**Kick-off: shelf-lifting warehouse robot**

A firm that rents robots by the season to order-picking warehouses needs a robot that drives under a storage rack, lifts it and carries it to the picker. Its units move from site to site, work among temporary staff, and get kicked, stood on and left with flat batteries. Plan for 300 a year.

The racks and the grid exist:
- Racks are 1,000 mm square, with the underside 465 mm above the floor and 850 mm clear between the legs both ways.
- A loaded rack weighs up to 450 kg. Its centre of mass is up to 1.2 m high and up to 130 mm off the middle in any direction.
- Code labels lie on the floor every 1,200 mm, and one is under the middle of each rack. The robot must read both.

Targets:
- Lift the legs at least 30 mm clear of the floor, within 6 s.
- Change direction inside one grid cell while the rack keeps its heading. Where there is room, turn a rack a quarter turn within 4 s.
- Travel at 1 m/s under load, with 1,500 W of travel power.
- Run 6 hours between charges at the firm's 48 V docks.
- Weigh under 200 kg, the limit of the firm's lift tables.
- Cross stepped floor joints of 3 mm, on dry, dusty concrete.
- Bear an 800 N foot on top.
- Meet ISO 3691-4 for driverless trucks. An emergency stop must be in reach from either end.
- A dead robot under a raised rack can be freed from behind with no cover removed.
- Tyres and batteries are changed on site with hand tools.

We have what an industrial vehicle maker normally has: assembly and electronics benches, welding, painting, machining and sheet metal. Suppliers cover castings, forgings, extrusions, rubber, gears, drives, and moulded and formed plastics.

The designer's answer:

**1. The rack sets height and loads**

The pad rests at 441 mm, 24 under the rack. A 60 mm stroke takes it to 501, so the legs hang 36 clear. The robot is 736 wide over its safety edge, which leaves 57 to the legs on each side.

The rack weighs 450 × 9.81 = 4,415 N. With about 27 kg of platform and disc, the lift carries 4.7 kN. A rack 130 mm off centre adds 4,415 × 0.13 = 574 N m of tilt.

**2. The rack stays square while the robot turns**

If the rack turned with the robot, its corners would sweep 1,414 mm, more than the 1,200 mm cell. So the disc has its own drive. Wheel axis, lift and disc share one centre, and the robot turns in a circle of about 1,045 mm, inside the rack's legs.

The disc stands on a slewing ring with 120 teeth, driven by a 20-tooth pinion, a 64:1 gearbox and a 200 W motor. A rack has about 450 × (1² + 1²)/12 = 75 kg m². At 60 N m it gains 0.8 rad/s², so a quarter turn at 45°/s takes about 3 s. The gearbox then gives 60/6 = 10 N m of its rated 18. No cable crosses the joint, so the disc turns without end.

**3. Grip on worn floors, empty or loaded**

- *Drive wheels fixed to a rigid frame with casters:* a hollow under a wheel takes its grip away.
- *Sprung drive wheels:* springs that press each tyre down as the load does, with about 1,045 N, push with 2,090 N together. The empty robot weighs only about 1,700 N, so they would lift it off its casters.
- *Chosen:* each drive wheel shares a rocker with a rear caster. The wheel is 180 mm ahead of the pivot and the caster's swivel 140 behind, so grip rises with load. A swing of 2° each way follows a bump of about 9 mm.

Each 200 mm wheel has a 750 W motor and a 25:1 gearbox rated 46 N m. Together they push 2 × 46/0.1 = 920 N, about 1.5 m/s² under load. A raised, centred rack alone would tip back over the rocker axle at 9.81 × 180/1,116 = 1.6 m/s², and one 130 mm astern at 9.81 × 50/1,116 = 0.44, so in normal driving the drivers ramp at 0.3.

The axle is 40 mm thick between the rails and 32 from there to its 25 mm journals. With the rack 130 mm off toward a rear corner, the nearer end carries about 2,940 N at 102 mm from the neck: 2,940 × 102/3,217 = 93 MPa in S355. The neck's shoulder is drawn sharp, and its fatigue has to be worked out before release. Gussets beside the axle and the front caster tube take their bending off the 4 mm rail webs.

**4. One hollow screw, with the cameras inside**

Both codes lie on the centre line, so the lift must leave that line open.

- *Scissor lift:* with its arms at 10° it needs 4.7/tan 10° = 27 kN of push, against 4.7 for an upright screw.
- *Trapezoidal screw, 100 × 12:* it holds itself, but at a friction of 0.1 it takes about 345 W for 6.5 kN at 15 mm/s.
- *Chosen:* a 100 × 25 ball screw takes 6,500 × 0.015/0.9 = 108 W. It does not hold itself, so the motor's spring brake must: 4,700 × 0.025/2π/75 = 0.25 N m of its 1.3.

The screw needs 29 N m. A 3:1 gear pair brings that to about 10 at the gearbox, which is rated 46.

Four 25 mm posts take the tilt. Each guide has two bushes with their centres 100 mm apart, so a bush sees 574/4/0.1 = 1,435 N. Eight of them at a friction of 0.1 add 1.1 kN, and the lift then needs 5.8 of its rated 6.5 kN.

**5. Covers that are stood on**

Two channel beams on pillars carry the hood's rim and the deck. An 800 N foot at mid-span gives 111 N m and about 103 MPa in 5052-H32, which yields at about 193. A guard ring 68 mm deep hangs from the disc, so the raised disc leaves no gap for fingers.

The skirt's front is a separate piece because the scanner's scoop draws only forward. The sides and rear slide off astern and bare the wheels.

**6. Stopping for people, and rescue**

A safety scanner looks ahead. It calls a harder ramp of 1 m/s², which stops the robot from 1 m/s in 0.5 m. With the rack 130 mm forward the tyres may slide first, so that distance is to be tested. Such a rack would tip over the front casters at 9.81 × 173/1,236 = 1.37 m/s². Astern the ramp is over the 0.44 above, but from 0.1 m/s a rack can rise only 0.1²/(2 × 9.81) m = 0.5 mm of the 1.1 it takes to fall. Emergency stops sit front and rear.

A rubber safety edge runs round under the skirt. A profile 10 mm deep would sit 3 inside the skirt's foot, and trip on a shoe but not on a wall. This one is 30 deep and stands 16 out past skirt and hood, so that it feels a heel or knee first. Only the rear stop button reaches further, by about 4, and a knee there presses it. Astern at 0.1 m/s the robot runs an estimated 5 mm before the ramp begins and 0.1²/2 m = 5 mm in it, which leaves 6 for the edge to trip.

Windows in the skirt's rear reach a T-handle that pulls both wheel brakes open, and a socket for a trolley pack that powers the lift down. The charging plate sits between them.

**7. Power and moving cables**

Four 12 V 28 Ah lead-acid batteries give 1,344 Wh. At an estimated average of 140 W, 70% of that lasts over 6 hours. Lithium would be lighter, but the mass limit does not need it, and sealed blocks can be replaced at any site. A guard cuts the load at 44 V, and a flat robot charges when it is pushed onto a dock. How long the cells stand being left flat is to be tested.

The wheel motors' cables hang in a U for the rockers, and those of the turning motor in an S for the stroke. A gantry leads the harness over the lift motor.

**Making, at 300 a year**

- Chassis and rockers: laser-cut, bent, sawn and turned S355, welded. The bush seats and gearbox pilots are bored after welding.
- Lift base and platform: 6061 plate, with all seats milled in one set-up so that screw and posts stay parallel.
- Hubs, guides, feet and carrier: turned. Gears: hobbed C45 with induction-hardened teeth.
- Hood, skirt, panel recess and guard ring: vacuum-formed ABS, which needs draft and allows one wall thickness. Windows are routed.
- Lamp housings: small enough to injection mould.
- Trays, shelf and brackets: laser-cut and bent, with clinched nuts where the back is out of reach.
- Bought: motors, gearboxes, ball screw, slewing ring, bearing, bushes, casters, batteries, scanner, safety edge and electrics.

**Assembly and service**

1. Weld the rails, axle, caster tube and stop bar into a ladder, add gussets, and weld it to the base plate.
2. Slide on the rockers with their drives and cap the axle. Bolt on the casters.
3. Fit the camera column, scanner, service panel, safety-edge hoop, trays and electronics.
4. Build the lift on a bench and bolt it to the rails. Fit the switchgear.
5. Slide the guides onto their posts, lower the platform and screw the guides tight where they stand. Add carrier and disc.
6. Fit beams, batteries, strap, skirt, hood and deck.

Four screws free the deck and hood, and the hood's four leads unplug. With the strap off too, each battery lifts 10 mm over its stop and draws out astern. For tyres, the skirt and the hoop come off after the hood, which covers the skirt's screws.

**Check against the brief**

The second scanner asked for under the weak spots is not yet in the model that follows, and holds up its release.

- Fit under the rack: met, 441 high and 736 wide.
- Legs 30 mm clear: 36 with the rack centred. The low side of an off-centre rack is to be tested.
- Lift within 6 s: 4 s at full speed. The creep at each end is to be tested.
- 450 kg, 130 mm off centre: lift force met by calculation. Tipping with the rack astern at the 0.3 ramp, and forward in a stop at 1 m/s², is to be tested.
- Turn in one cell: met, 1,045 mm. Quarter turn: 3 s before bearing friction, to be tested.
- 1 m/s: met, with the motors at about 2,390 of their 3,000 rpm. 1,500 W: met as installed, two motors of 750 W; at 1 m/s the gearboxes' rating passes 920 N × 1 m/s = 920 W of it.
- 6 hours: to be tested, as are the batteries' cycles.
- The firm's docks: to be checked. Their contacts must reach 24 mm in past the safety edge, and nothing else of theirs may touch it.
- Under 200 kg: the budget is 150 and my estimate about 173. To be weighed.
- 3 mm joints: missed at the worst load. From rest, a centred rack needs about 840 N. The drives give 920 at rated torque. The tyres grip an estimated 980 at a friction of 0.6, since their pull shifts load to the rear casters, and dust can lower that. With the rack 130 mm forward it needs about 1,350, so the robot must take the joint with a run-up. How fast, and whether a tall rack stands the jolt, must be tried first. If it stops against one it is stuck, and casters that could start there are too tall for this chassis. A question to the buyer: may it back off and try again?
- 800 N foot: the beams bear it by calculation. The trays under their pillars, and a foot toward the nose, are to be tested.
- Reading both codes: to be tested.
- ISO 3691-4: missed until the second scanner is in; the rest is to be tested, with the safety edge's travel and its hold when it is trodden on. Stops at both ends: met.
- Rescue from behind, and hand-tool service: provided for, to be tried.

Weak spots, both still open:
- No scanner looks astern, so reversing is limited to 0.1 m/s. A turning rack's corners sweep there at 707 × 0.785 = 555 mm/s. A second safety scanner must go in, so that the pair watches the rack's whole sweep; their places have to be worked out.
- The chassis stands on four points, so a front caster can lift on a twisted floor. How far a tall rack then rocks must be worked out before release, and for that the buyer has to tell us how flat the floors are.

design.py (build123d, millimetres) builds the pieces and their assembly, and ends with product, the parts list, where each made piece names the folder of its shop programs. Its other words: bodies: what moves as one, the first standing still; joins: how the copies of a body hold; joints: a tree, each at 0 in the pose drawn; stops: copies that meet at the end of a range; couples: gears, screws, belts and cables; rolls: how it runs on the floor; cables: drawn only; order: each copy with the way it comes from, and how far; show: about six seconds of the product at work; along: threaded on before the wire is fixed; carries: the load of its use; yearly: how many are made in a year; spec: the ratings, loads, sizes and flows of such a product; drives: what moves each axis; tools: tool points with their payload; unit: two parts of one bought reducer or screw. Part 1 of 4:

FILE: design.py
"""Shelf-lifting warehouse robot: two drive wheels on rockers, a lift on a hollow ball screw and a turning disc. The lamps face -y."""

import functools
import math

from build123d import *


# Stock
THIN, SHEET, PLATE, THICK = 1.5, 2.5, 4, 10
PITCH = {3: 0.5, 4: 0.7, 5: 0.8, 6: 1, 8: 1.25, 12: 1}
CLEAR = {3: 3.4, 4: 4.5, 5: 5.5, 6: 6.6, 8: 9}
CLINCH = {4: (5.4, 7.9, 2), 5: (6.4, 8.7, 2), 6: (8.7, 11, 4)}  # self-clinching nuts: hole, body and its height
STAND_OFF = {3: 4.2, 5: 7.1}  # self-clinching stand-offs: hole and body
TAB_PLAY, WELD_PLAY, LEAD_IN = 0.5, 0.4, 0.5
SIDES = {"left": 1, "right": -1}

# Covers. Front and rear are arcs about centres BOW_Y beyond the middle. Rows: offset from the outline, height, blend radius
BOW_Y, WALL = 200, 3
DECK_W, DECK_R, DECK_CORNER, DECK_Z, DECK_T, DECK_BORE = 596, 628, 12, 425, 3, 578
HOOD_ROWS = [(42, 131, 0), (36, 403, 30), (16, DECK_Z, 16), (6, DECK_Z, 8), (1, DECK_Z - DECK_T, 4), (-6, DECK_Z - DECK_T, 0)]
HOOD_OPENING, HOOD_BORE = (516, 624, 30), DECK_BORE + 4  # width, length and corner radius; hood and deck lift off over the disc
HOOD_GUIDE_D, HOOD_GUIDE_H, HOOD_GUIDE_THROW = 40, 12, 12
SKIRT_W, SKIRT_R, SKIRT_CORNER, SKIRT_Z, SKIRT_TOP = 700, 668, 50, 30, 128
SKIRT_ROWS = [(1, SKIRT_Z, 0), (-1.5, SKIRT_TOP, 7), (-12, SKIRT_TOP, 0)]
SKIRT_OPENING, SKIRT_SEAM = (640, 625, 30), 0.6
SKIRT_JOINT_Y = -343  # the scoop draws only forward, so the skirt's front is formed by itself and meets the sides where its corners end
# The scanner's scoop: its depth at places across the front, and the share of that depth at each height
SCOOP_ROWS = [(0, 35), (40, 34), (80, 30), (120, 24), (160, 15), (200, 4), (240, -2)]
SCOOP_MIDDLE, SCOOP_FADE = 78, 0.3  # where it runs out, its back is narrower by that share
SCOOP_SECTION = [(34, 0), (43, 0), (45, 1), (SCOOP_MIDDLE, 1), (103, 1), (108, 0), (117, 0)]
SCOOP_Y, SCOOP_WINDOW, SCOOP_LINTEL = BOW_Y - SKIRT_R + SCOOP_ROWS[0][1], (94, 34, 14), 99
SCANNER_W, SCANNER_L, SCANNER_H, SCANNER_Z = 90, 65, 52, 45
OPTICS_D, OPTICS_Y, OPTICS_Z, OPTICS_H = 56, SCOOP_Y - 3, 73, 19
LAMP_Z, LAMP_TURN, LAMP_L, LAMP_H, LAMP_PROUD = 330, 17.5, 166, 22, 1.5
LAMP_WALL, LAMP_DEPTH, LAMP_SCREW_X, LAMP_BOSS_D, LAMP_DRAFT, LAMP_GLUE, LENS_PLAY, LENS_LEDGE = 2, 14, 69.5, 6.4, 0.6, 0.1, 0.8, 1.5
LAMP_CORNER, GATE_NOTCH = LAMP_WALL / 2, (6, 5)  # the board is notched round the housing's gate
LENS_L, LENS_H, LENS_BACK, LED_COUNT, LED_PITCH = 130, 15, 10, 7, 19
SLOTTER_D, SLOTTER_W, SLOTTER_DEPTH = 63, 20, 6  # windows in upright walls end in the disc cutter's sweep
LAMP_SWEEP, PORT_SWEEP, PORT_Z, PORT_H = 5.6, 4.2, 46, 40  # degrees each way from a window's middle
SERVICE_TURN, SERVICE_SWEEP, HOOK_NOTCH_D = 10.5, 1.8, 36  # a hand's window to each side of the charging plate
BUTTON_HOLE, BUTTON_L = 22.3, 42  # IEC 60947-5-1 panel hole
# Control panel, sunk under the left lamp: start, pause, reset and key switch at even steps, then the emergency stop
CONSOLE_TURN, CONSOLE_SWEEP, CONSOLE_Z, CONSOLE_H, CONSOLE_DEPTH, CONSOLE_PLATE = 13.5, 7, 249, 62, 24, (212, 49, 3)
CONSOLE_SLOTTER = (80, 18)  # diameter and plunge of the disc cutter, whose sweep bevels the window's ends
CONTROL_X, CONTROL_PITCH, CONTROL_D, STOP_X = -86, 40, 28, 79
CONTROLS = [(CONTROL_X + k * CONTROL_PITCH, 0) for k in range(4)] + [(STOP_X, 0)]
RECESS_FLOOR, RECESS_FLANGE, RECESS_WALL, RECESS_DRAFT, RECESS_EDGE, RECESS_HOLE = (221, 57, 7), (254, 90), 2, 4, 3, 24
REAR_STOP_TURN, REAR_STOP_Z = 165, 320  # a second emergency stop, in reach from astern
ISOLATOR_X, ISOLATOR_Y, ISOLATOR_Z, ISOLATOR_PORT = 310, 168, 215, 50  # behind a finger hole in the left side
ISOLATOR_FEET = [(281, 217), (281, 245)]

# Disc
DISC_D, DISC_T, DISC_Z, DISC_BORE = 570, 10, 427, 190
PAD_D, PAD_BORE, PAD_T, PAD_GAP = 530, 345, 4, 6
WINDOW_D, WINDOW_T, GASKET_T = 204, 4, 3
EYE_PCD = 316  # threads for four DIN 580 M8 lifting eyes
GUARD_D, GUARD_H, GUARD_WALL, GUARD_BORE, GUARD_PCD, GUARD_DRAFT = DISC_D, 68, 2, 494, 510, 3
CARRIER_D, CARRIER_BORE, CARRIER_EYE, CARRIER_FLANGE, SPIGOT_D, SPIGOT_H = 290, 252, 160, 13, 220, 2

# Chassis weldment
BASE_Z, BASE_W, BASE_R, BASE_CORNER, BASE_SWEEP = 35, 676, 656, 36, 28  # each bow sweeps that angle both ways; a short flat leads on to the corner
BASE_FLAT = (BASE_W / 2 - BASE_CORNER - (BASE_R - BASE_CORNER) * math.sin(math.radians(BASE_SWEEP))) / math.cos(math.radians(BASE_SWEEP))
VIEW_D, CASTER_WELL = 110, 144
FLOOR = BASE_Z + PLATE
RAIL_X, RAIL_L, RAIL_TOP, RAIL_FLANGE, RAIL_HOLE_X = 150, 768, 160, 34, 131
RAIL_TABS, RAIL_TAB_L = (-225, 0, 225), 40
RAIL_WINDOW, RAIL_WINDOWS, RAIL_WINDOW_Z = (60, 60, 15), (-243, -95, 0, 95, 243), 91
CROSS_L, CROSS_W, CROSS_H, CROSS_WALL = 550, 50, 30, 3  # EN 10219 hollow section
# The chassis stands on both front casters and both ends of the axle; its nearest side edge is 255 from the disc's axis.
AXLE_D, AXLE_NECK_D, AXLE_NECK_X, JOURNAL_D, PIVOT_Y, PIVOT_Z = 40, 32, RAIL_X + 10, 25, 180, 120
GUSSET_FOOT, GUSSET_KNEE, GUSSET_SNIPE = 24, 65, 8
STOP_BAR_L, STOP_BAR_H, STOP_BAR_Y, STOP_BAR_Z = 528, 36, 378, 80
TRAY_W, TRAY_L, TRAY_Y, TRAY_LIP, TRAY_SCREW_Y, TRAY_TAIL = 590, 177, 285, 24, 60, 103
TRAY_WINDOW, TRAY_WINDOW_Y = (110, 120, 20), -10
TRAY_TOP = RAIL_TOP + SHEET
PILLAR_D, PILLAR_X, PILLAR_TIP, SPACER_D = 20, 278, 10, 14
PILLAR_Y = (-338, 352)  # unlike, so that hood and deck seat one way round only
PILLARS = [(side * PILLAR_X, y) for y in PILLAR_Y for side in (1, -1)]
DECK_BEAM_L, DECK_BEAM_W, DECK_BEAM_H, DECK_BEAM_TOP = 580, 40, 30, DECK_Z - DECK_T - WALL
SPACERS = [(side * x, y) for x, y in ((200, -402), (328, -300), (328, 140), (200, 402)) for side in (1, -1)]
BRACKET_Y, BRACKET_W, BRACKET_H, BRACKET_FOOT, BRACKET_SCREW_X, BRACKET_SCREW_Z = 400, 76, 46, 28, 25, 68
PANEL_Y, PANEL_W, PANEL_H, PANEL_SCREW_X, SERVICE_X, SERVICE_Z = 420, 284, 46, (25, 90), 120, PORT_Z + PORT_H / 2
CHARGER_DEPTH, CHARGER_POLE_X, CHARGER_PORT_D = 44, 46, 18

BUMPER_Z, BUMPER_H, BUMPER_DEPTH = 14, 15, 30  # stands out past skirt and hood, so that it is touched first
HOOP_H, LUG_W, LUG_L, LUG_HOLE, LUG_Y, LUG_TURN = 20, 30, 24, 15, 215, 10  # its hoop is screwed under the base plate, and drops off for a change of wheels
EDGE_LEAD_X, EDGE_LEAD_Y, EDGE_NECK_D, EDGE_NECK_Y = 75, -380, 5, -444  # each lead leaves through the hoop and rises behind it
EDGE_LEADS = [(way * EDGE_LEAD_X, way * EDGE_LEAD_Y) for way in (1, -1)]

# Running gear
WHEEL_D, WHEEL_W, WHEEL_X, TREAD_T, WHEEL_PCD = 200, 50, 290, 7, 72
WHEEL_Z = WHEEL_D / 2
ARM_X, ARM_BOTTOM, ARM_BACK, ARM_TOP, ROCK = 253, 51, 154, 172, 2  # the wheel follows a bump or hollow of 9
TOE_Y, TOE_L, HOOK_H, ARM_HOLLOW, ARM_HOLLOW_AT = -64, 24, 16, (60, 46, 15), (100, 107)
BOSS_D, BOSS_L, BOSS_X, END_PLAY = 45, 60, 262, 0.2
BUSH_D, BUSH_L, BUSH_FLANGE_D, BUSH_FLANGE = 32, 23.5, 39, 3.5  # ISO 2795 flanged sintered bush 25 x 32 x 27
BOSS_REACH = BOSS_L / 2 + BUSH_FLANGE + END_PLAY
CASTER_H, CASTER_D, CASTER_TRAIL, CASTER_PLATE, CASTER_PLATE_T, CASTER_HOLES, CASTER_TAB = 100, 75, 25, 95, 6, 75, 30
REAR_CASTER_Y, FRONT_CASTER_X, FRONT_CASTER_Y = 320, 235, -328
CROSS_Z = CASTER_H + THICK + CROSS_H / 2
BUFFER_D, BUFFER_H, BUFFER_THREAD = 16, 10, 5
CAP_D, CAP_T, SMALL_CAP_D, END_THREAD, ROD_THREAD = 40, 6, 26, 18, 15
HUB_FLANGE_D, HUB_PILOT, HUB_FACE, WEB_T = 90, 50, 22, 14
FENDER_SCREW_Y, FENDER_SCREW_Z, FENDER_TOP = 25, 161, 210

# Bought drives. Servo motors: flange, length, pilot, bolt circle, screw, shaft
BIG_MOTOR, SMALL_MOTOR = (80, 155, 70, 90, 6, 19), (60, 100, 50, 70, 5, 14)
MOTOR_SHAFTS = {19: (35, 6), 14: (30, 5)}  # diameter: length and width of the key
BOX, BOX_NECK, BOX_PILOT, BOX_HOLES, BOX_RATIO = 90, 100, 70, 68, 25
SHAFT_D, SHAFT_L, COLLAR_L, KEY = 25, 52, 12, (8, 7, 32, 4)  # DIN 6885 key: width, height, length, depth in the shaft
SEAT_L = SHAFT_L - COLLAR_L + 1
PLANET_L, PLANET_RATIO, TURN_SHAFT_D, TURN_SHAFT_L, TURN_COLLAR_L, TURN_KEY = 84, 64, 14, 35, 6, (5, 5, 25, 3)

# Lift
STROKE, LIFT_BASE_T, LIFT_BASE_L, LIFT_BOLT_Y = 60, 20, 370, (-100, -60, 60, 100)  # the bolts stand clear of the axle and its gussets
LIFT_TOP = RAIL_TOP + LIFT_BASE_T
BEARING_BORE, BEARING_D, BEARING_W, BEARING_Z, BEARING_SHOULDER = 90, 140, 24, 165, 128  # ball bearing 6018-2RS
BEARING_CAP_D, BEARING_CAP_H, BEARING_CAP_PCD = 166, 13, 153
THREAD_D, LEAD = 100, 25  # hollow ball screw, ISO 3408 sizes
SCREW_Z, SCREW_TOP, THREAD_Z, SCREW_BORE, SCREW_NECK, SCREW_COLLAR, SCREW_COLLAR_H, SCREW_PCD = 159, 403, 276, 70, 86, 102, 8, 80
SCREW_RELIEFS, SCREW_MOUTH, SCREW_THREAD = ((SCREW_BORE, 200), (76, 284)), 84, 16  # bores, and the heights that they reach
NUT_Z, NUT_H, NUT_D, NUT_FLANGE_D, NUT_FLANGE_T, NUT_PCD = 285, 56, 120, 148, 10, 134
NUT_BARREL, NUT_PORT_Z = NUT_D - 0.2, 315
SLEEVE_D, SLEEVE_WALL, SLEEVE_L, SLEEVE_SEAT, SLEEVE_TURNS, SLEEVE_THREAD = 124, 3, 100, 42, (60, 240), 5.5
NIPPLE_TURN, NIPPLE_PORT, NIPPLE_THREAD = 330, 14, 5.5  # DIN 71412 A M6
LIFT_MODULE, GEAR_TEETH, PINION_TEETH, GEAR_Z, GEAR_W, GEAR_RECESS, PINION_W, BACKLASH = 3, 66, 22, 130, 20, 13, 26, 0.15
GEAR_RIM, GEAR_EYE_D, GEAR_EYE_PCD = 172, 25, 137
LIFT_Y = -LIFT_MODULE * (GEAR_TEETH + PINION_TEETH) / 2
PLATFORM_Z, PLATFORM_T, PLATFORM_D, PLATFORM_ARM = 335, 15, 270, 72
PLATFORM_TOP = PLATFORM_Z + PLATFORM_T
POST_D, POST_SEAT, POSTS = 25, 15, [(x, y) for x in (100, -100) for y in (145, -145)]
GUIDE_D, GUIDE_L, GUIDE_PILOT, GUIDE_SEAT, GUIDE_PCD, GUIDE_FLANGE_D, GUIDE_FLANGE_T = 40, 116, 4, 9, 51, 64, 8
POST_RUN_D, GUIDE_FLOAT = POST_D - 0.08, 0.4  # 0.1 of play in the pressed bushes; each guide finds its place on its post before it is screwed tight
LAND_D, LAND_DEPTH = GUIDE_FLANGE_D + 2, 0.5  # milled with the seats, so that feet and guides stand square
POST_FOOT_Z, GUIDE_Z = LIFT_TOP - LAND_DEPTH, PLATFORM_Z + LAND_DEPTH
POST_FOOT_H, POST_FOOT_GRIP = GUIDE_Z - GUIDE_L - BUSH_FLANGE - POST_FOOT_Z, 20
TURN_MODULE, RING_TEETH, TURN_TEETH, RING_W, RING_STEP = 2.5, 120, 20, 25, 4
RING_BORE, RING_SPLIT, RING_REGISTER, RING_INNER_PCD, RING_OUTER_PCD = 206, 248, 258, 226, 272
RING_TOP = PLATFORM_TOP + RING_STEP + RING_W
DOWEL_D, DOWEL_L, DOWEL_SEAT, DOWEL_SOCKET, DIAMOND_SHANK = 6, 20, 12, 10, 4
TURN_X = -TURN_MODULE * (RING_TEETH + TURN_TEETH) / 2
TURN_POCKET_D, TURN_POCKET_H = 86, 7
MAST_X, MAST_W, MAST_SCREW, LIMIT_Z, FLAG_X, FLAG_SCREW, ZERO_Y = 128, 46, (110, 14), 250, 106, (88, 12), 89
PROBE_L, PROBE_GAP = 70, 2

# Camera column
BRIDGE_TOP, BRIDGE_SPAN, BRIDGE_W, BRIDGE_SCREW = 85, 130, 80, (80, 25)
MOUNT_D, MOUNT_H, MOUNT_SOCKET, MOUNT_TOP, MOUNT_PCD, MOUNT_SET_Z = 64, 32, 14, 401, 52, (7, 25)
TUBE_D, TUBE_WALL, TUBE_PORT_D, MOUNT_EYE = 40, 3, 12, 20
CAMERA_D, CAMERA_L, CAMERA_FLAT, LIGHT_BORE, LIGHT_LIFT, LIGHT_LEAD_D = 30, 24, 1, 32, 5, 6.5
COLUMN_PIN, COLUMN_PIN_L = 4, 16
CENTRING_L, CENTRING_PLAY, CENTRING_FLANGE_D, CENTRING_FLANGE_T = 12, 0.5, 91, 3
TUBE_Z = BRIDGE_TOP + MOUNT_H - MOUNT_SOCKET
TUBE_L = MOUNT_TOP - MOUNT_H + MOUNT_SOCKET - TUBE_Z
TUBE_PORTS = (MOUNT_SOCKET + 7, TUBE_L - MOUNT_SOCKET - 22)
TUBE_PINS = (MOUNT_SET_Z[1] - MOUNT_H + MOUNT_SOCKET, TUBE_L - MOUNT_SET_Z[1] + MOUNT_H - MOUNT_SOCKET)

# Electrics
BATTERY, BATTERY_X, STRAP_W, STRAP_Y, STRAP_SCREW = (125, 166, 175), (199.5, 62.5, -62.5, -199.5), 40, 308, (280, 11)
BATTERY_STOP_H, BATTERY_STOPS = 10, [(x, TRAY_Y + BATTERY[1] / 2 + 4) for x in BATTERY_X]  # a battery is lifted over its stop and drawn out astern, under the lowered disc
BATTERY_PAD, BATTERY_PAD_T = (100, 160, 8), 8  # length, height, corner radius; two are squeezed into each gap of 12
STRAP_PAD, STRAP_PAD_T, STRAP_GAP, FUSE_X = (500, 36, 8), 6, 4, 140
STRAP_H = BATTERY[2] + STRAP_GAP + SHEET
SHELF_X, SHELF_L, SHELF_LIP, SHELF_SCREWS = (137, 245), 380, 15, [(143, y) for y in (-110, -35, 35, 110)]
SHELF_TOP = LIFT_TOP + SHEET
GANTRY_Y, GANTRY_SPAN, GANTRY_W, GANTRY_H, GANTRY_SCREW = -218, 490, 32, 142, (258, 8)
BOARD_T, BOARD_L, BOARD_W, BOARD_AT, BOARD_LIFT = 1.6, 130, 90, (142, -258), 14
BOARD_HOLES = [(x, y) for x in (-60, 0, 60) for y in (-40, 40)]
PLUG_PITCH, PLUG_Y, PLUG_H = 15, 30, 6.5  # JST XH and PH headers in two rows
PLUG_ROWS = {1: ("supply", "lower light", "upper light", "pack", "zero", "lower limit", "upper limit"),
             -1: ("scanner", "drivers", "right lamp", "left lamp", "computer", "safety relay", "panel")}
PLUGS = {name: ((k - 3) * PLUG_PITCH, row * PLUG_Y) for row, names in PLUG_ROWS.items() for k, name in enumerate(names)}
LAMP_BOARD_L, LAMP_PLUG_X, LAMP_SCREWS = LAMP_L - 8, LED_PITCH / 2, [(LAMP_SCREW_X, 0), (-LAMP_SCREW_X, 0)]
LID_SPAN, LID_W, LID_H, LID_SCREW = 146, 100, 55, (83, 20)  # its screws stand clear of the wheel motor's rise
HOOD_SOCKET_X, HOOD_SOCKET_Z = 214, 401  # on the front beam, in reach once the deck is off
# Units on two feet: length, width and height of the case, and their sockets along its top
UNITS = {
    "Servo driver": (136, 30, 100, (-52, -20, 12, 44, 60)),
    "Safety relay": (90, 24, 100, (-35, -21, -7, 7, 21, 35)),
    "Radio": (66, 50, 26, (0,)),
    "Computer": (100, 76, 32, (-36, -12, 12, 36)),
    "Converter": (110, 70, 40, (-40, 0, 20, 40)),
    "Contactor": (54, 50, 44, (-18, 0, 18)),
    "Fuse holder": (80, 30, 35, (-28, 28)),
    "Distribution block": (86, 36, 40, (-35, -21, -7, 7, 21, 35)),
    "Charge diode": (40, 30, 35, (-13, 0, 13)),
    "Battery guard": (40, 36, 25, (-13, 0, 13)),
    "Hood socket": (74, 20, 14, (-27, -9, 9, 27)),
}
ON_SHELF = {"Converter": [(204, -70, 90)], "Contactor": [(177, 151, 90)], "Distribution block": [(222, 133, 90)], "Charge diode": [(222, 40, 90)], "Battery guard": [(205, -162, 0)]}
ON_TRAY = {"Servo driver": [(x, -TRAY_Y, 90) for x in (-66, -104, -162, -204)], "Distribution block": [(-243, -294, 90)], "Safety relay": [(203, -345, 0)], "Radio": [(258, -281, 90)]}
FOOT_L, FOOT_T, SOCKET_H = 12, 3.5, 8
SPEAKER_AT, SPEAKER_W, SPEAKER_HOLES, SPEAKER_FLANGE = (0, -245), 66, 54, 6


def circle_of(pcd, count, start=0.0, centre=(0, 0)):
    turns = [math.radians(start + 360 * k / count) for k in range(count)]
    return [(centre[0] + pcd / 2 * math.cos(t), centre[1] + pcd / 2 * math.sin(t)) for t in turns]


def four(x, y, centre=(0, 0)):
    return [(centre[0] + sx * x, centre[1] + sy * y) for sx in (1, -1) for sy in (1, -1)]


def feet(name, x=0, y=0, turn=0):
    return circle_of(UNITS[name][0] + FOOT_L, 2, turn, (x, y))


def hood_radius(z):
    (foot, z0, _), (shoulder, z1, _) = HOOD_ROWS[:2]
    return DECK_R + foot + (shoulder - foot) * (z - z0) / (z1 - z0)


def skirt_radius(z):
    (foot, z0, _), (ledge, z1, _) = SKIRT_ROWS[:2]
    return SKIRT_R + foot + (ledge - foot) * (z - z0) / (z1 - z0)


HOOD_DRAFT = math.degrees(math.atan(hood_radius(0) - hood_radius(1)))
SHELF_FEET = [p for name, spots in ON_SHELF.items() for spot in spots for p in feet(name, *spot)]
TRAY_FEET = [p for name, spots in ON_TRAY.items() for spot in spots for p in feet(name, *spot)]
TRAY_NUTS = TRAY_FEET + four(*LID_SCREW, BOARD_AT) + four(*GANTRY_SCREW, (0, GANTRY_Y))
TRAY_SCREWS = [p for way in (-1, 1) for p in four(RAIL_HOLE_X, TRAY_SCREW_Y, (0, way * TRAY_Y))]
STRAP_SCREWS = four(*STRAP_SCREW, (0, STRAP_Y))
GUSSET_Y = (FRONT_CASTER_Y + (CROSS_W + PLATE) / 2, PIVOT_Y - (AXLE_D + PLATE) / 2, PIVOT_Y + (AXLE_D + PLATE) / 2)
TOE_BUFFERS = [(side * ARM_X, TOE_Y) for side in (1, -1)]
BRACKET_FEET = [(side * (BRACKET_SCREW_X - 10), BRACKET_FOOT - 9 - BRACKET_Y) for side in (1, -1)]
LUGS = [Rot(0, 0, end) * at for end in (0, 180) for side in (1, -1) for at in (
    Pos(0, BOW_Y) * Rot(0, 0, side * LUG_TURN) * Pos(0, -math.sqrt((BASE_R - PLATE) ** 2 - (LUG_W / 2) ** 2)), Pos(side * (BASE_W / 2 - PLATE), -LUG_Y) * Rot(0, 0, side * 90))]
LUG_SCREWS = [tuple((at * Pos(0, LUG_HOLE)).position)[:2] for at in LUGS]
PANEL_FEET = [(side * x, PANEL_Y - BRACKET_FOOT + 9) for x in PANEL_SCREW_X for side in (1, -1)]
CASTERS = {f"{end} {name}": (side * x, y) for end, x, y in (("front", FRONT_CASTER_X, FRONT_CASTER_Y), ("rear", ARM_X, REAR_CASTER_Y)) for name, side in SIDES.items()}
CASTER_SCREWS = four(CASTER_HOLES / 2, CASTER_HOLES / 2)
BOX_SCREWS = four(BOX_HOLES / 2, BOX_HOLES / 2)
PLANET_SCREWS = circle_of(SMALL_MOTOR[3], 4, 45)
WHEEL_SCREWS = circle_of(WHEEL_PCD, 6, 30)
LIFT_BOLTS = [(side * RAIL_HOLE_X, y) for side in (1, -1) for y in LIFT_BOLT_Y]
BEARING_CAP_SCREWS = circle_of(BEARING_CAP_PCD, 6)
GEAR_SCREWS = circle_of(SCREW_PCD, 8)
NUT_SCREWS = circle_of(NUT_PCD, 6)
GUIDE_SCREWS = circle_of(GUIDE_PCD, 4, 45)
ROUND_POSTS = [(x + dx, y + dy) for x, y in POSTS for dx, dy in GUIDE_SCREWS]
GUIDE_TURNS = {(x, y): math.degrees(math.atan2(y, x)) - math.copysign(90, x * y) for x, y in POSTS}  # their screws stand clear of the slewing ring's teeth
ROUND_GUIDES = [p for post, turn in GUIDE_TURNS.items() for p in circle_of(GUIDE_PCD, 4, 45 + turn, post)]
RING_SCREWS, RING_DOWELS = circle_of(RING_INNER_PCD, 8, 22.5), circle_of(RING_INNER_PCD, 2, 90)
DISC_SCREWS, GUARD_SCREWS = circle_of(RING_OUTER_PCD, 8, 22.5), circle_of(GUARD_PCD, 6)
MOUNT_SCREWS, COLUMN_SCREWS, LIGHT_LEAD = circle_of(MOUNT_PCD, 3, 90), circle_of(MOUNT_PCD, 3, 60), (0, -MOUNT_PCD / 2)
MAST_SCREWS = [(MAST_SCREW[0], side * MAST_SCREW[1]) for side in (1, -1)]
FLAG_SCREWS = [(FLAG_SCREW[0], side * FLAG_SCREW[1]) for side in (1, -1)]
UP = (Align.CENTER, Align.CENTER, Align.MIN)
DOWN = (Align.CENTER, Align.CENTER, Align.MAX)


# Sketches and features that several pieces share

def plan(width, bow, corner):
    """The robot's ground plan: straight sides and bowed ends."""
    with BuildSketch() as sketch:
        Rectangle(width, 2 * bow)
        for way in (1, -1):
            with Locations((0, way * BOW_Y)):
                Circle(bow, mode=Mode.INTERSECT)
        fillet([v for v in sketch.vertices() if abs(abs(v.X) - width / 2) < 0.01], corner)
    return sketch.sketch


def base_edge(out=0):
    """The front half of the base plate's edge, or a line that far outside it, from the right wheel round to the left one."""
    with BuildLine() as edge:
        bow = JernArc((0, BOW_Y - BASE_R - out), (1, 0), BASE_R + out, BASE_SWEEP)
        flat = PolarLine(bow @ 1, BASE_FLAT, BASE_SWEEP)
        corner = JernArc(flat @ 1, flat % 1, BASE_CORNER + out, 90 - BASE_SWEEP)
        Line(corner @ 1, (BASE_W / 2 + out, 0))
        mirror(about=Plane.YZ)
    return Wire(edge.edges())


def base_band(inner, outer):
    """A strip along the front half of that edge, between two distances from it."""
    with BuildSketch() as band:
        for out, mode in ((outer, Mode.ADD), (inner, Mode.SUBTRACT)):
            with BuildLine():
                add(base_edge(out))
                Line((BASE_W / 2 + out, 0), (-BASE_W / 2 - out, 0))
            make_face(mode=mode)
    return band.sketch


def outline(*corners):
    """A closed outline through (x, y) or (x, y, radius)."""
    with BuildSketch() as sketch:
        points = [c[:2] for c in corners]
        area = sum(a[0] * b[1] - a[1] * b[0] for a, b in zip(points, points[1:] + points[:1]))
        Polygon(*(points if area > 0 else points[::-1]), align=None)
        for x, y, radius in (c for c in corners if len(c) > 2):
            fillet(sketch.vertices().sort_by_distance((x, y, 0))[0], radius)
    return sketch.sketch


def both_halves(*corners):
    """An outline that is symmetric about x = 0, from its right half."""
    return outline(*corners, *[(-c[0], *c[1:]) for c in reversed(corners)])


def turned(start, outside, inside=(), edge=LEAD_IN):
    """Half section about Z from height start, by steps of (diameter, height reached); every outer corner is chamfered."""
    def flank(steps):
        heights = [start, *(z for _, z in steps)]
        return [p for (d, z), below in zip(steps, heights) for p in ((d / 2, below), (d / 2, z))]

    corners = flank(outside) + flank(inside or [(0, outside[-1][1])])[::-1]
    points = []
    for k, (r, z) in enumerate(corners):
        here, before, after = Vector(r, z), Vector(corners[k - 1]), Vector(corners[(k + 1) % len(corners)])
        size = min(edge, (here - before).length / 2.5, (after - here).length / 2.5)
        if r and (here - before).cross(after - here).Z > 0:
            points += [here + (other - here).normalized() * size for other in (before, after)]
        else:
            points.append(here)
    return Plane.XZ * outline(*[(p.X, p.Y) for p in points])


def folded(thickness, *points):
    """Section of a bent sheet whose outer face runs through the points, with the metal to its left; inside radii are one thickness."""
    line = [Vector(p) for p in points]
    ways = [(b - a).normalized() for a, b in zip(line, line[1:])]
    normals = [Vector(-w.Y, w.X) for w in ways]
    face, back = [], []
    for k, p in enumerate(line):
        a, b = normals[max(k - 1, 0)], normals[min(k, len(ways) - 1)]
        q = p + (a + b) * (thickness / (1 + a.dot(b)))
        turn = a.cross(b).Z
        radii = [(), ()] if abs(turn) < 1e-6 else [(2 * thickness,), (thickness,)][:: 1 if turn > 0 else -1]
        face.append((p.X, p.Y, *radii[0]))
        back.append((q.X, q.Y, *radii[1]))
    return outline(*face, *back[::-1])


def hat(thickness, span, height, reach):
    """Section of a bridge with two feet; span and height are outside sizes."""
    leg = span / 2 - thickness
    return folded(thickness, (-reach, 0), (-leg, 0), (-leg, height - thickness), (leg, height - thickness), (leg, 0), (reach, 0))


def gear_outline(module, teeth):
    """Involute teeth of 20 degrees, one of them on +X; each flank is drawn as one arc"""
    pitch, angle = module * teeth / 2, math.radians(20)
    base, tip, root = pitch * math.cos(angle), pitch + module, pitch - 1.25 * module
    involute = lambda a: math.tan(a) - a
    half = lambda r: (math.pi * module / 2 - BACKLASH) / (2 * pitch) + involute(angle) - involute(math.acos(min(base / r, 1)))
    at = lambda r, a: Vector(r * math.cos(a), r * math.sin(a))
    foot, step, edges = max(base, root), 2 * math.pi / teeth, []
    for k in range(teeth):
        for way in (1, -1):
            edges.append(Edge.make_three_point_arc(*(at(r, k * step + way * half(r)) for r in (foot, (foot + tip) / 2, tip))))
            if foot > root:
                edges.append(Edge.make_line(at(root, k * step + way * half(foot)), at(foot, k * step + way * half(foot))))
        edges.append(Edge.make_three_point_arc(*(at(tip, k * step + way * half(tip)) for way in (-1, 0, 1))))
        edges.append(Edge.make_three_point_arc(*(at(root, k * step + a) for a in (half(foot), step / 2, step - half(foot)))))
    face = Face(Wire(edges))
    return face if face.normal_at().Z > 0 else -face


def holes(points, d, plane=Plane.XY, depth=None):
    """Plain or tapped holes at points of a plane: right through, or depth deep below it."""
    with Locations(*(plane.location * Pos(*p) for p in points)):
        Hole(d / 2, depth)


def blind_taps(points, d, plane, depth):
    """Threads of that depth, drilled three pitches deeper."""
    holes(points, d, plane, depth)
    holes(points, d - PITCH[d], plane, depth + 3 * PITCH[d])


def countersunk(points, d, plane):
    """Holes for ISO 10642 screws."""
    with Locations(*(plane.location * Pos(*p) for p in points)):
        CounterSinkHole(CLEAR[d] / 2, 1.12 * d, counter_sink_angle=90)


def mouths(builder, *seats):
    """The rims of round seats, each given by its diameter and height."""
    return [e for e in builder.edges().filter_by(GeomType.CIRCLE) if any(abs(2 * e.radius - d) + abs(e.arc_center.Z - z) < 0.01 for d, z in seats)]


def keyway_reach(shaft, key):
    return shaft / 2 + key[1] - key[3] + 0.3


def keyway(shaft, key):
    """A hub's keyway toward +X."""
    Box(keyway_reach(shaft, key), key[0], 200, align=(Align.MIN, Align.CENTER, Align.CENTER), mode=Mode.SUBTRACT)


def level(z):
    return Plane.XY.offset(z)


def radial(turn, radius, z):
    """A plane on a round face, looking outward."""
    return Plane(Rot(0, 0, turn) * Pos(radius, 0, z) * Plane.YZ.location)


def underside(z=0):
    """A plane that faces down; y is turned round on it."""
    return Plane((0, 0, z), (1, 0, 0), (0, 0, -1))


# Covers

def cover_body(rows, shape, wall=0, below=0):
    """A formed cover as a solid: its rows swept round its outline. With wall it is the room inside, which may run on below the rim."""
    (out, foot, _), (next_out, next_z, _), (inner, top, _) = rows[0], rows[1], rows[-1]
    toe = (out + 40 * (out - next_out) / (next_z - foot), foot - 40)
    with BuildSketch() as section:
        add(outline((inner - 20, foot - 40), toe, *rows[1:-1], (inner - 20, top)))
        if wall:
            offset(amount=-wall)
        with Locations((inner, foot - below)):
            Rectangle(100, 500, align=(Align.MIN, Align.MIN), mode=Mode.INTERSECT)
    with BuildPart() as body:
        sweep(Plane.XZ * Pos(shape.bounding_box().max.X, 0) * section.sketch.face(), shape.wire())
        with BuildSketch(level(foot - below)):
            add(shape)
            offset(amount=inner)
        extrude(amount=top - wall - foot + below)
    return body.part


def hood_body(wall=0, below=0):
    return cover_body(HOOD_ROWS, plan(DECK_W, DECK_R, DECK_CORNER), wall, below)


def skirt_body(wall=0, below=0):
    return cover_body(SKIRT_ROWS, plan(SKIRT_W, SKIRT_R, SKIRT_CORNER), wall, below)


def scoop_section(x, depth, wall):
    """The scoop across X, with rounded corners, or with wall the back of its skin. Above and below it runs out through the skirt's face at a slight angle."""
    rows = [(z + (SCOOP_MIDDLE - z) * share * SCOOP_FADE * (1 - depth / SCOOP_ROWS[0][1]), share) for z, share in SCOOP_SECTION]
    line = [Vector(BOW_Y - math.sqrt(skirt_radius(z) ** 2 - x**2) + depth * share - (0.2 if 0 < k < len(rows) - 1 else 1.2), z) for k, (z, share) in enumerate(rows)]
    normals = [(b - a).normalized().rotate(Axis.Z, -90) for a, b in zip(line, line[1:])]
    marks = [p + normal * wall for p, normal in zip([line[0], *((a + b) / 2 for a, b in zip(line[1:], line[2:-1])), line[-1]], normals)]
    corners = [p + (a + b) * (wall / (1 + a.dot(b))) for p, a, b in zip(line[1:], normals, normals[1:])]
    back = Polyline(marks[-1], (-SKIRT_R, marks[-1].Y), (-SKIRT_R, marks[0].Y), marks[0])
    return Plane.YZ.offset(x) * Face(Wire([*(Bezier(*corner) for corner in zip(marks, corners, marks[1:])), *back.edges()]))


@functools.cache
def scooped_body(wall=0, below=0):
    """The skirt as a solid with the scanner's scoop, which fades out toward both ends; with wall the room inside."""
    rows = [(-x, depth) for x, depth in SCOOP_ROWS[:0:-1]] + SCOOP_ROWS
    sections, plain = [scoop_section(x, depth, wall) for x, depth in rows], skirt_body(wall, below)
    with BuildPart() as body:
        add(plain)
        loft(sections, mode=Mode.SUBTRACT)
    return body.part


def slotter_path(radius, turn, half_sweep, d=SLOTTER_D, depth=SLOTTER_DEPTH):
    """The arc that the disc cutter's centre follows round a bowed end; turn 0 is straight ahead, 180 astern."""
    centre = Vector(0, BOW_Y if turn < 90 else -BOW_Y)
    reach = radius + d / 2 - depth
    return Edge.make_three_point_arc(*(centre + Vector(0, -reach).rotate(Axis.Z, turn + k * half_sweep) for k in (-1, 0, 1)))


def on_hood(turn, z):
    """A place on the hood's outer face, its Z pointing out and its Y up."""
    return Pos(0, BOW_Y if turn < 90 else -BOW_Y, z) * Rot(0, 0, turn) * Pos(0, -hood_radius(z), 0) * Rot(90 - HOOD_DRAFT, 0, 0)


LAMP_PATHS = [slotter_path(hood_radius(LAMP_Z), side * LAMP_TURN, LAMP_SWEEP) for side in (1, -1)]
PORT_PATHS = [slotter_path(skirt_radius(PORT_Z), 180 + k * SERVICE_TURN, SERVICE_SWEEP if k else PORT_SWEEP) for k in (-1, 0, 1)]
CONSOLE_PATH = slotter_path(hood_radius(CONSOLE_Z), CONSOLE_TURN, CONSOLE_SWEEP, *CONSOLE_SLOTTER)
CONSOLE, REAR_STOP = on_hood(CONSOLE_TURN, CONSOLE_Z), on_hood(REAR_STOP_TURN, REAR_STOP_Z)
FINGER_HOLE = Pos(DECK_W / 2 + hood_radius(ISOLATOR_Z) - DECK_R, ISOLATOR_Y, ISOLATOR_Z) * Rot(0, 90 - HOOD_DRAFT, 0)


def hood_opening():
    with BuildSketch() as sketch:
        RectangleRounded(*HOOD_OPENING)
        Circle(HOOD_BORE / 2)
        fillet([v for v in sketch.vertices() if abs(math.hypot(v.X, v.Y) - HOOD_BORE / 2) < 0.01 and abs(v.Y) > 1], 30)
    return sketch.sketch


def make_hood():
    opening = hood_opening()
    with BuildPart() as hood:
        add(hood_body())
        add(hood_body(WALL), mode=Mode.SUBTRACT)
        extrude(level(DECK_Z) * opening, amount=-4 * WALL, mode=Mode.SUBTRACT)
        with BuildSketch(level(LAMP_Z)):
            for path in LAMP_PATHS:
                SlotArc(path, SLOTTER_D)
        extrude(amount=SLOTTER_W / 2, both=True, mode=Mode.SUBTRACT)
        holes(PILLARS, PILLAR_TIP + 1, level(DECK_Z), 4 * WALL)
        with BuildSketch(level(CONSOLE_Z)):
            SlotArc(CONSOLE_PATH, CONSOLE_SLOTTER[0])
        extrude(amount=CONSOLE_H / 2, both=True, mode=Mode.SUBTRACT)
        with Locations(REAR_STOP * Pos(0, 0, 1)):
            Hole(BUTTON_HOLE / 2, 3 * WALL)
        with Locations(FINGER_HOLE * Pos(0, 0, 1)):
            Hole(ISOLATOR_PORT / 2, 3 * WALL)
    return hood.part


def recess_body(wall=0, beyond=0):
    """The room before the panel's recess, or with wall the same with the recess's skin. Z points out from the hood's face; the flange follows its inner side, and may run on beyond its edge."""
    radius, (length, height, corner) = hood_radius(CONSOLE_Z), RECESS_FLOOR
    grown = wall * math.tan(math.radians(45 - RECESS_DRAFT / 2))
    with BuildPart() as body:
        with Locations((0, 0, -CONSOLE_DEPTH - wall)):
            Box(RECESS_FLANGE[0] + 2 * beyond, RECESS_FLANGE[1] + 2 * beyond, CONSOLE_DEPTH + wall, align=UP)
        with Locations((0, 0, -radius)):
            Cylinder(radius - WALL - LAMP_GLUE - wall, radius, rotation=(90, 0, 0), mode=Mode.SUBTRACT)
        with BuildSketch(level(-CONSOLE_DEPTH - wall)):
            RectangleRounded(length + 2 * grown, height + 2 * grown, corner + grown)
        extrude(amount=CONSOLE_DEPTH - 1, taper=-RECESS_DRAFT)
        fillet(body.faces().sort_by(Axis.Z)[0].edges(), RECESS_EDGE + wall)
        fillet(max(body.faces().filter_by(GeomType.CYLINDER), key=lambda f: f.area).inner_wires()[0].edges(), RECESS_EDGE - wall)
    return body.part


def make_panel_recess():
    """A formed pan, cemented behind the hood's window by its flange."""
    skin, room = recess_body(RECESS_WALL), recess_body(0, 1)
    with BuildPart() as recess:
        add(skin)
        add(room, mode=Mode.SUBTRACT)
        holes(CONTROLS, RECESS_HOLE)
    return recess.part


def make_control_panel():
    """Lies on the floor of the recess; the switches' ring nuts clamp it there."""
    with BuildPart() as panel:
        with BuildSketch():
            RectangleRounded(*CONSOLE_PLATE)
        extrude(amount=THIN)
        holes(CONTROLS, BUTTON_HOLE)
    return panel.part


HOOD_GUIDE_SECTION = turned(0, [(HOOD_GUIDE_D, HOOD_GUIDE_H)], edge=2)


def make_hood_guide():
    """An eccentric under each skirt screw, turned out until it backs the hood's rim"""
    with BuildPart() as guide:
        revolve(HOOD_GUIDE_SECTION)
        holes([(HOOD_GUIDE_THROW, 0)], CLEAR[5])
    return guide.part


def skirt_opening():
    """The inner edge of the skirt's ledge, with a notch for each rocker's hook. The sides keep their width up to the joint, so that they draw off past the wheels."""
    with BuildSketch() as sketch:
        add(plan(*SKIRT_OPENING))
        with Locations((0, SKIRT_JOINT_Y + 35)):
            RectangleRounded(SKIRT_OPENING[0], 100, 10)
        with Locations(*[(side * ARM_X, STOP_BAR_Y - THICK / 2) for side in (1, -1)]):
            Circle(HOOK_NOTCH_D / 2)
    return sketch.sketch


def skirt_shell(body, way):
    """The skirt ahead of its joint (way -1) or astern of it, before its windows are cut."""
    outside, inside, opening = body(), body(WALL), skirt_opening()
    with BuildPart() as shell:
        add(outside)
        add(inside, mode=Mode.SUBTRACT)
        extrude(level(SKIRT_TOP) * opening, amount=-2 * WALL, mode=Mode.SUBTRACT)
        holes(SPACERS, CLEAR[6], level(SKIRT_TOP), 2 * WALL)
        split(bisect_by=Plane((0, SKIRT_JOINT_Y + way * SKIRT_SEAM / 2, 0), z_dir=(0, way, 0)))
    return shell.part


def scanner_window():
    with BuildSketch() as sketch:
        with Locations((0, SCOOP_Y)):
            RectangleRounded(*SCOOP_WINDOW)
    return sketch.sketch


def make_skirt_front():
    """One moulding from corner to corner, with the scanner's scoop formed in it."""
    shell, window = skirt_shell(scooped_body, -1), scanner_window()
    with BuildPart() as front:
        add(shell)
        extrude(window, amount=SCOOP_LINTEL, mode=Mode.SUBTRACT)
    return front.part


def make_skirt():
    """Both sides and the rear in one piece, which draws off astern."""
    shell = skirt_shell(skirt_body, 1)
    with BuildPart() as skirt:
        add(shell)
        with BuildSketch(level(PORT_Z)):  # windows of the service socket, the charging plate and the brakes' handle
            for path in PORT_PATHS:
                SlotArc(path, SLOTTER_D)
        extrude(amount=PORT_H, mode=Mode.SUBTRACT)
    return skirt.part


def make_deck():
    with BuildPart() as deck:
        extrude(plan(DECK_W, DECK_R, DECK_CORNER), amount=DECK_T)
        holes([(0, 0)], DECK_BORE)
        holes(PILLARS, CLEAR[5])
    return deck.part


def make_deck_beam():
    """Spans two pillars under hood and deck, so that they bear a foot; both beams have the socket's holes"""
    half = DECK_BEAM_W / 2
    with BuildPart() as beam:
        extrude(Plane.YZ * folded(SHEET, (half, -DECK_BEAM_H), (half, 0), (-half, 0), (-half, -DECK_BEAM_H)), amount=DECK_BEAM_L / 2, both=True)
        holes([(side * PILLAR_X, 0) for side in (1, -1)], PILLAR_TIP + 0.5)
        holes(feet("Hood socket", HOOD_SOCKET_X, DECK_BEAM_TOP - HOOD_SOCKET_Z), CLINCH[4][0], Plane((0, half, 0), (1, 0, 0), (0, 1, 0)), SHEET)
    return beam.part


def lamp_plan(length, proud, back):
    """A piece of a light bar seen from above: its front follows the hood, whose face passes through the origin."""
    radius = hood_radius(LAMP_Z)
    with BuildSketch() as sketch:
        with Locations((0, radius)):
            Circle(radius + proud)
        with Locations((0, back)):
            Rectangle(length, 40, align=(Align.CENTER, Align.MAX), mode=Mode.INTERSECT)
    return sketch.sketch


LAMP_BACK = Plane.XZ.offset(-LAMP_DEPTH)


def lamp_window():
    """The light's way, and before it the pocket on whose ledge the lens is glued."""
    way = extrude(LAMP_BACK * RectangleRounded(LENS_L - 2 * LENS_LEDGE, LENS_H - 2 * LENS_LEDGE, LAMP_CORNER), amount=LAMP_DEPTH, taper=-LAMP_DRAFT)
    return way + extrude(Plane.XZ.offset(-LENS_BACK) * RectangleRounded(LENS_L + LENS_PLAY, LENS_H + LENS_PLAY, LAMP_CORNER), amount=LENS_BACK + 5, taper=-LAMP_DRAFT)


def make_lamp_housing():
    window = lamp_window()
    with BuildPart() as flange:
        extrude(lamp_plan(LAMP_L, LAMP_PROUD, LAMP_DEPTH), amount=LAMP_H / 2, both=True)
        fillet(flange.edges().filter_by(Axis.Y), 3)
        extrude(lamp_plan(LAMP_L + 2, LAMP_GLUE, LAMP_DEPTH + 1), amount=LAMP_H, both=True, mode=Mode.SUBTRACT)
    with BuildPart() as housing:
        with BuildSketch(LAMP_BACK):
            RectangleRounded(LENS_L + 2 * LAMP_WALL, LENS_H + 2 * LAMP_WALL, LAMP_CORNER + LAMP_WALL)
        extrude(amount=LAMP_DEPTH + 5, taper=-LAMP_DRAFT)
        with BuildSketch(LAMP_BACK):
            with Locations(*LAMP_SCREWS):
                Circle(LAMP_BOSS_D / 2)
        extrude(amount=LAMP_DEPTH + 5, taper=-LAMP_DRAFT)
        extrude(lamp_plan(LAMP_L, LAMP_PROUD / 2, LAMP_DEPTH + 1), amount=LAMP_H, both=True, mode=Mode.INTERSECT)
        add(flange.part)
        add(window, mode=Mode.SUBTRACT)
        with BuildSketch(LAMP_BACK):  # core holes for the tapping screws
            with Locations(*LAMP_SCREWS):
                Circle(1.2)
        extrude(amount=9, taper=LAMP_DRAFT, mode=Mode.SUBTRACT)
    return housing.part


def make_lamp_lens():
    with BuildPart() as lens:
        extrude(lamp_plan(LENS_L, LAMP_PROUD, LENS_BACK), amount=LENS_H)
    return lens.part


def make_lamp_board():
    with BuildPart() as board:
        Box(LAMP_BOARD_L, LAMP_H, BOARD_T, align=UP)
        with Locations((0, LAMP_H / 2)):
            Box(*GATE_NOTCH, BOARD_T, align=(Align.CENTER, Align.MAX, Align.MIN), mode=Mode.SUBTRACT)
        holes(LAMP_SCREWS, 3.2)
    return board.part


# Disc

def make_disc():
    with BuildPart() as disc:
        Cylinder(DISC_D / 2, DISC_T, align=UP)
        holes([(0, 0)], DISC_BORE)
        chamfer(disc.faces().sort_by(Axis.Z)[-1].edges(), 1)
        holes([(0, 0)], SPIGOT_D, underside(), SPIGOT_H)  # register on the carrier
        countersunk(DISC_SCREWS, 8, level(DISC_T))
        holes(GUARD_SCREWS, 4)
        holes(circle_of(EYE_PCD, 4, 45), 8)
    return disc.part


def make_half_pad():
    with BuildPart() as pad:
        with BuildSketch():
            Circle(PAD_D / 2)
            Circle(PAD_BORE / 2, mode=Mode.SUBTRACT)
            split(bisect_by=Plane.YZ.offset(PAD_GAP / 2))
        extrude(amount=PAD_T)
    return pad.part


def make_window():
    with BuildPart() as window:
        Cylinder(WINDOW_D / 2, WINDOW_T, align=UP)
    return window.part


def make_window_gasket():
    with BuildPart() as gasket:
        Cylinder(WINDOW_D / 2, GASKET_T, align=UP)
        holes([(0, 0)], DISC_BORE)
    return gasket.part


def guard_body(wall=0, below=0):
    slope = math.tan(math.radians(GUARD_DRAFT))
    radius, foot = GUARD_D / 2 - wall, -GUARD_H - below
    with BuildPart() as body:
        revolve(Plane.XZ * outline((0, foot), (radius + below * slope, foot), (radius - (GUARD_H - wall) * slope, -wall, 5 - wall), (0, -wall)))
    return body.part

def make_guard_ring():
    """Hangs from the rim of the disc, so that no finger gets under it when it is up"""
    with BuildPart() as ring:
        add(guard_body())
        add(guard_body(GUARD_WALL), mode=Mode.SUBTRACT)
        holes([(0, 0)], GUARD_BORE)
        holes(GUARD_SCREWS, CLEAR[4])
    return ring.part


CARRIER_H = DISC_Z - RING_TOP
CARRIER_SECTION = turned(-2.5, [(RING_REGISTER - 0.1, 0), (CARRIER_D, CARRIER_H), (SPIGOT_D - 0.15, CARRIER_H + SPIGOT_H - 0.2)],
                         [(CARRIER_BORE, CARRIER_H - CARRIER_FLANGE), (CARRIER_EYE, CARRIER_H - WINDOW_T), (WINDOW_D + 0.4, CARRIER_H + SPIGOT_H - 0.2)])


def make_carrier():
    with BuildPart() as carrier:
        revolve(CARRIER_SECTION)
        holes(DISC_SCREWS, CLEAR[8])
        holes([(0, ZERO_Y)], 8)
    return carrier.part


# Chassis

def make_base_plate():
    with BuildPart() as plate:
        with BuildSketch():
            with BuildLine():
                add(base_edge())
                mirror(about=Plane.XZ)
            make_face()
            with Locations(*[(side * (ARM_X + 8 + 50), 0) for side in (1, -1)]):  # wheel bays
                RectangleRounded(100, WHEEL_D - 16, 8, mode=Mode.SUBTRACT)
            with Locations(*CASTERS.values()):
                Circle(CASTER_WELL / 2, mode=Mode.SUBTRACT)
            with Locations(*[(side * (RAIL_X - PLATE / 2), y) for side in (1, -1) for y in RAIL_TABS]):
                Rectangle(PLATE + TAB_PLAY, RAIL_TAB_L + TAB_PLAY, mode=Mode.SUBTRACT)
        extrude(amount=PLATE)
        holes([(0, 0)], VIEW_D)
        holes(TOE_BUFFERS, CLEAR[4])
        holes([SPEAKER_AT, *circle_of(32, 8, 0, SPEAKER_AT)], 7.5)
        holes(SPACERS, CLEAR[5])
        holes(EDGE_LEADS, TUBE_PORT_D)
        holes(BRACKET_FEET + PANEL_FEET + LUG_SCREWS + four(*BRIDGE_SCREW) + four(SPEAKER_HOLES / 2, SPEAKER_HOLES / 2, SPEAKER_AT), 4)
    return plate.part


EDGE_NECK = Plane((EDGE_LEAD_X, EDGE_NECK_Y, BUMPER_H / 2), (1, 0, 0), (0, 1, 0))


def make_bumper_rail():
    """Flat bar; two are welded into the hoop that backs the bumper, under the base plate's edge and across the wheel bays"""
    band = base_band(-PLATE, 0)
    with BuildPart() as rail:
        extrude(Pos(0, 0, BASE_Z - HOOP_H - BUMPER_Z) * band, amount=HOOP_H, dir=(0, 0, 1))
        holes([(0, 0)], EDGE_NECK_D + 0.5, EDGE_NECK)
    return rail.part


def make_bumper_lug():
    with BuildPart() as lug:
        extrude(both_halves((LUG_W / 2, 0), (LUG_W / 2, LUG_L, 6)), amount=PLATE)
        holes([(0, LUG_HOLE)], CLEAR[5])
    return lug.part


def make_rail():
    """Lies along X with its flange toward +Y; alike at both ends, so that it serves on either side."""
    height, hole_y = RAIL_TOP - FLOOR, RAIL_X - RAIL_HOLE_X
    with BuildPart() as rail:
        extrude(Plane.YZ * folded(PLATE, (RAIL_FLANGE, height), (0, height), (0, 0)), amount=RAIL_L / 2, both=True)
        with Locations(*[(x, 0, 0) for x in RAIL_TABS]):
            Box(RAIL_TAB_L, PLATE, PLATE - 1, align=(Align.CENTER, Align.MIN, Align.MAX))
        with BuildSketch(Plane.XZ):
            with Locations(*[(y, RAIL_WINDOW_Z - FLOOR) for y in RAIL_WINDOWS]):  # lightening windows; the brakes' cables pass the front one
                RectangleRounded(*RAIL_WINDOW)
            for way in (1, -1):
                with Locations((way * PIVOT_Y, PIVOT_Z - FLOOR)):
                    Circle((AXLE_D + WELD_PLAY) / 2)
                with Locations((way * FRONT_CASTER_Y, CROSS_Z - TAB_PLAY / 2 - FLOOR)):  # the cross member bears on its upper edge
                    RectangleRounded(CROSS_W + TAB_PLAY, CROSS_H + TAB_PLAY, 2 * CROSS_WALL)
                with Locations((way * (STOP_BAR_Y + THICK / 2), STOP_BAR_Z + STOP_BAR_H / 2 - FLOOR)):  # notch for the stop bar
                    Rectangle(2 * THICK, STOP_BAR_H + TAB_PLAY)
        extrude(amount=-PLATE, mode=Mode.SUBTRACT)
        holes([(y, hole_y) for y in {way * y for _, y in LIFT_BOLTS + TRAY_SCREWS for way in (1, -1)}], CLINCH[6][0], level(height), PLATE)
    return rail.part


def make_gusset():
    """Stands in a rail from base plate to flange, behind the cross member and on both sides of the axle, and takes their bending off the rail's web"""
    width, height = RAIL_FLANGE - PLATE, RAIL_TOP - PLATE - FLOOR
    with BuildPart() as gusset:
        extrude(outline((0, 0), (GUSSET_FOOT, 0), (width, GUSSET_KNEE), (width, height), (GUSSET_SNIPE, height), (0, height - GUSSET_SNIPE)), amount=PLATE)
    return gusset.part


def make_cross_member():
    """Passes through both rails, and carries a front caster under each end."""
    with BuildPart() as member:
        with BuildSketch(Plane.YZ):
            RectangleRounded(CROSS_W, CROSS_H, 2 * CROSS_WALL)
            RectangleRounded(CROSS_W - 2 * CROSS_WALL, CROSS_H - 2 * CROSS_WALL, CROSS_WALL, mode=Mode.SUBTRACT)
        extrude(amount=CROSS_L / 2, both=True)
    return member.part


def make_stop_bar():
    """Ties the rails' rear ends. The rockers' hooks come down on it while the wheel motors are still 4 below the control tray's nuts."""
    with BuildPart() as bar:
        Box(STOP_BAR_L, THICK, STOP_BAR_H, align=UP)
    return bar.part


AXLE_END, AXLE_SHOULDER = BOSS_X + BOSS_REACH, BOSS_X - BOSS_REACH
AXLE_SECTION = turned(-AXLE_END, [(JOURNAL_D - 0.04, -AXLE_SHOULDER), (AXLE_NECK_D, -AXLE_NECK_X), (AXLE_D, AXLE_NECK_X),
                                  (AXLE_NECK_D, AXLE_SHOULDER), (JOURNAL_D - 0.04, AXLE_END)], edge=1)


def make_axle():
    """Thick from rail to rail, so that it does not bend their webs."""
    with BuildPart() as axle:
        revolve(AXLE_SECTION)
        for end in (level(AXLE_END), underside(-AXLE_END)):
            blind_taps([(0, 0)], 8, end, END_THREAD)
    return axle.part


def make_battery_tray():
    """Its rear lip is turned down, out of the batteries' way."""
    on_tray, half = lambda points: [(x, y - TRAY_Y) for x, y in points], TRAY_L / 2
    with BuildPart() as tray:
        extrude(Plane.YZ * folded(SHEET, (-half, TRAY_LIP), (-half, 0), (TRAY_TAIL, 0), (TRAY_TAIL, SHEET - TRAY_LIP)), amount=TRAY_W / 2, both=True)
        holes(four(RAIL_HOLE_X, TRAY_SCREW_Y), CLEAR[6])
        holes(on_tray(PILLARS[2:]), CLEAR[5])
        holes(on_tray(STRAP_SCREWS + ISOLATOR_FEET), CLINCH[5][0])
        holes(on_tray(BATTERY_STOPS), STAND_OFF[5])
        with BuildSketch():  # air under the batteries
            with Locations(*[(x, TRAY_WINDOW_Y) for x in BATTERY_X]):
                RectangleRounded(*TRAY_WINDOW)
        extrude(amount=SHEET, mode=Mode.SUBTRACT)
    return tray.part


def make_control_tray():
    on_tray, half = lambda points: [(x, y + TRAY_Y) for x, y in points], TRAY_L / 2
    with BuildPart() as tray:
        extrude(Plane.YZ * folded(SHEET, (-half, TRAY_LIP), (-half, 0), (half, 0), (half, TRAY_LIP)), amount=TRAY_W / 2, both=True)
        holes(four(RAIL_HOLE_X, TRAY_SCREW_Y), CLEAR[6])
        holes(on_tray(PILLARS[:2]), CLEAR[5])
        holes(on_tray(TRAY_NUTS), CLINCH[4][0])
        holes(on_tray((BOARD_AT[0] + x, BOARD_AT[1] + y) for x, y in BOARD_HOLES), STAND_OFF[3])
    return tray.part


def make_battery_strap():
    span = 2 * (BATTERY_X[0] + BATTERY[0] / 2 + SHEET + 0.2)
    with BuildPart() as strap:
        extrude(Plane.XZ * hat(SHEET, span, STRAP_H, STRAP_SCREW[0] + 10), amount=STRAP_W / 2, both=True)
        holes(four(*STRAP_SCREW), CLEAR[5])
        holes(feet("Fuse holder", FUSE_X), CLINCH[4][0])
    return strap.part


def make_strap_pad():
    """Is squeezed by a third, and so takes up the batteries' differences in height."""
    with BuildPart() as pad:
        with BuildSketch():
            RectangleRounded(*STRAP_PAD)
        extrude(amount=STRAP_PAD_T)
        holes(feet("Fuse holder", FUSE_X), 2 * STRAP_PAD_T)
    return pad.part


def make_power_shelf():
    """Carries the switchgear beside the lift, open to the hand once the hood is off."""
    inner, outer = SHELF_X
    with BuildPart() as shelf:
        extrude(Plane.XZ * folded(SHEET, (inner, 0), (outer, 0), (outer, SHELF_LIP)), amount=SHELF_L / 2, both=True)
        holes(SHELF_SCREWS, CLEAR[5])
        holes(SHELF_FEET, CLINCH[4][0])
    return shelf.part


def make_cable_gantry():
    """Leads the cables over the lift's motor; they are tied down through the slots."""
    with BuildPart() as gantry:
        extrude(Plane.XZ * hat(PLATE, GANTRY_SPAN, GANTRY_H, GANTRY_SCREW[0] + 8), amount=GANTRY_W / 2, both=True)
        holes(four(*GANTRY_SCREW), CLEAR[4])
        with BuildSketch(level(GANTRY_H)):
            with GridLocations(GANTRY_SPAN / 5, 1, 5, 1):
                SlotOverall(14, 6)
        extrude(amount=-PLATE, mode=Mode.SUBTRACT)
    return gantry.part


def make_isolator_bracket():
    """Stands on the battery tray's end, so that the isolator stays when the hood comes off."""
    (foot_x, front), (_, rear) = ISOLATOR_FEET
    height, wing, margin = ISOLATOR_Z - TRAY_TOP, 28, 12
    with BuildPart() as bracket:
        with BuildSketch(Plane.XZ.offset(-rear - margin)):
            add(folded(SHEET, (foot_x - margin, 0), (ISOLATOR_X, 0), (ISOLATOR_X, height + wing)))
        extrude(amount=rear - front + 2 * margin)
        with BuildSketch(Plane.YZ.offset(ISOLATOR_X)):
            add(outline((ISOLATOR_Y - wing, height - wing, 6), (front - margin, height - wing), (front - margin, height + wing), (ISOLATOR_Y - wing, height + wing, 6)))
        extrude(amount=-SHEET)
        holes(ISOLATOR_FEET, CLEAR[5])
        holes([(ISOLATOR_Y, height)], BUTTON_HOLE, Plane.YZ.offset(ISOLATOR_X))
    return bracket.part


def make_battery_pad():
    """Two of them, each squeezed by a quarter, wedge each gap that the tray's screws leave between the batteries."""
    with BuildPart() as pad:
        with BuildSketch():
            RectangleRounded(*BATTERY_PAD)
        extrude(amount=BATTERY_PAD_T)
    return pad.part


def make_board_lid():
    with BuildPart() as lid:
        extrude(Plane.XZ * hat(SHEET, LID_SPAN, LID_H, LID_SCREW[0] + 7), amount=LID_W / 2, both=True)
        holes(four(*LID_SCREW), CLEAR[4])
        holes(feet("Computer"), CLINCH[4][0])
    return lid.part


def make_main_board():
    with BuildPart() as board:
        Box(BOARD_L, BOARD_W, BOARD_T, align=UP)
        holes(BOARD_HOLES, 3.2)
    return board.part
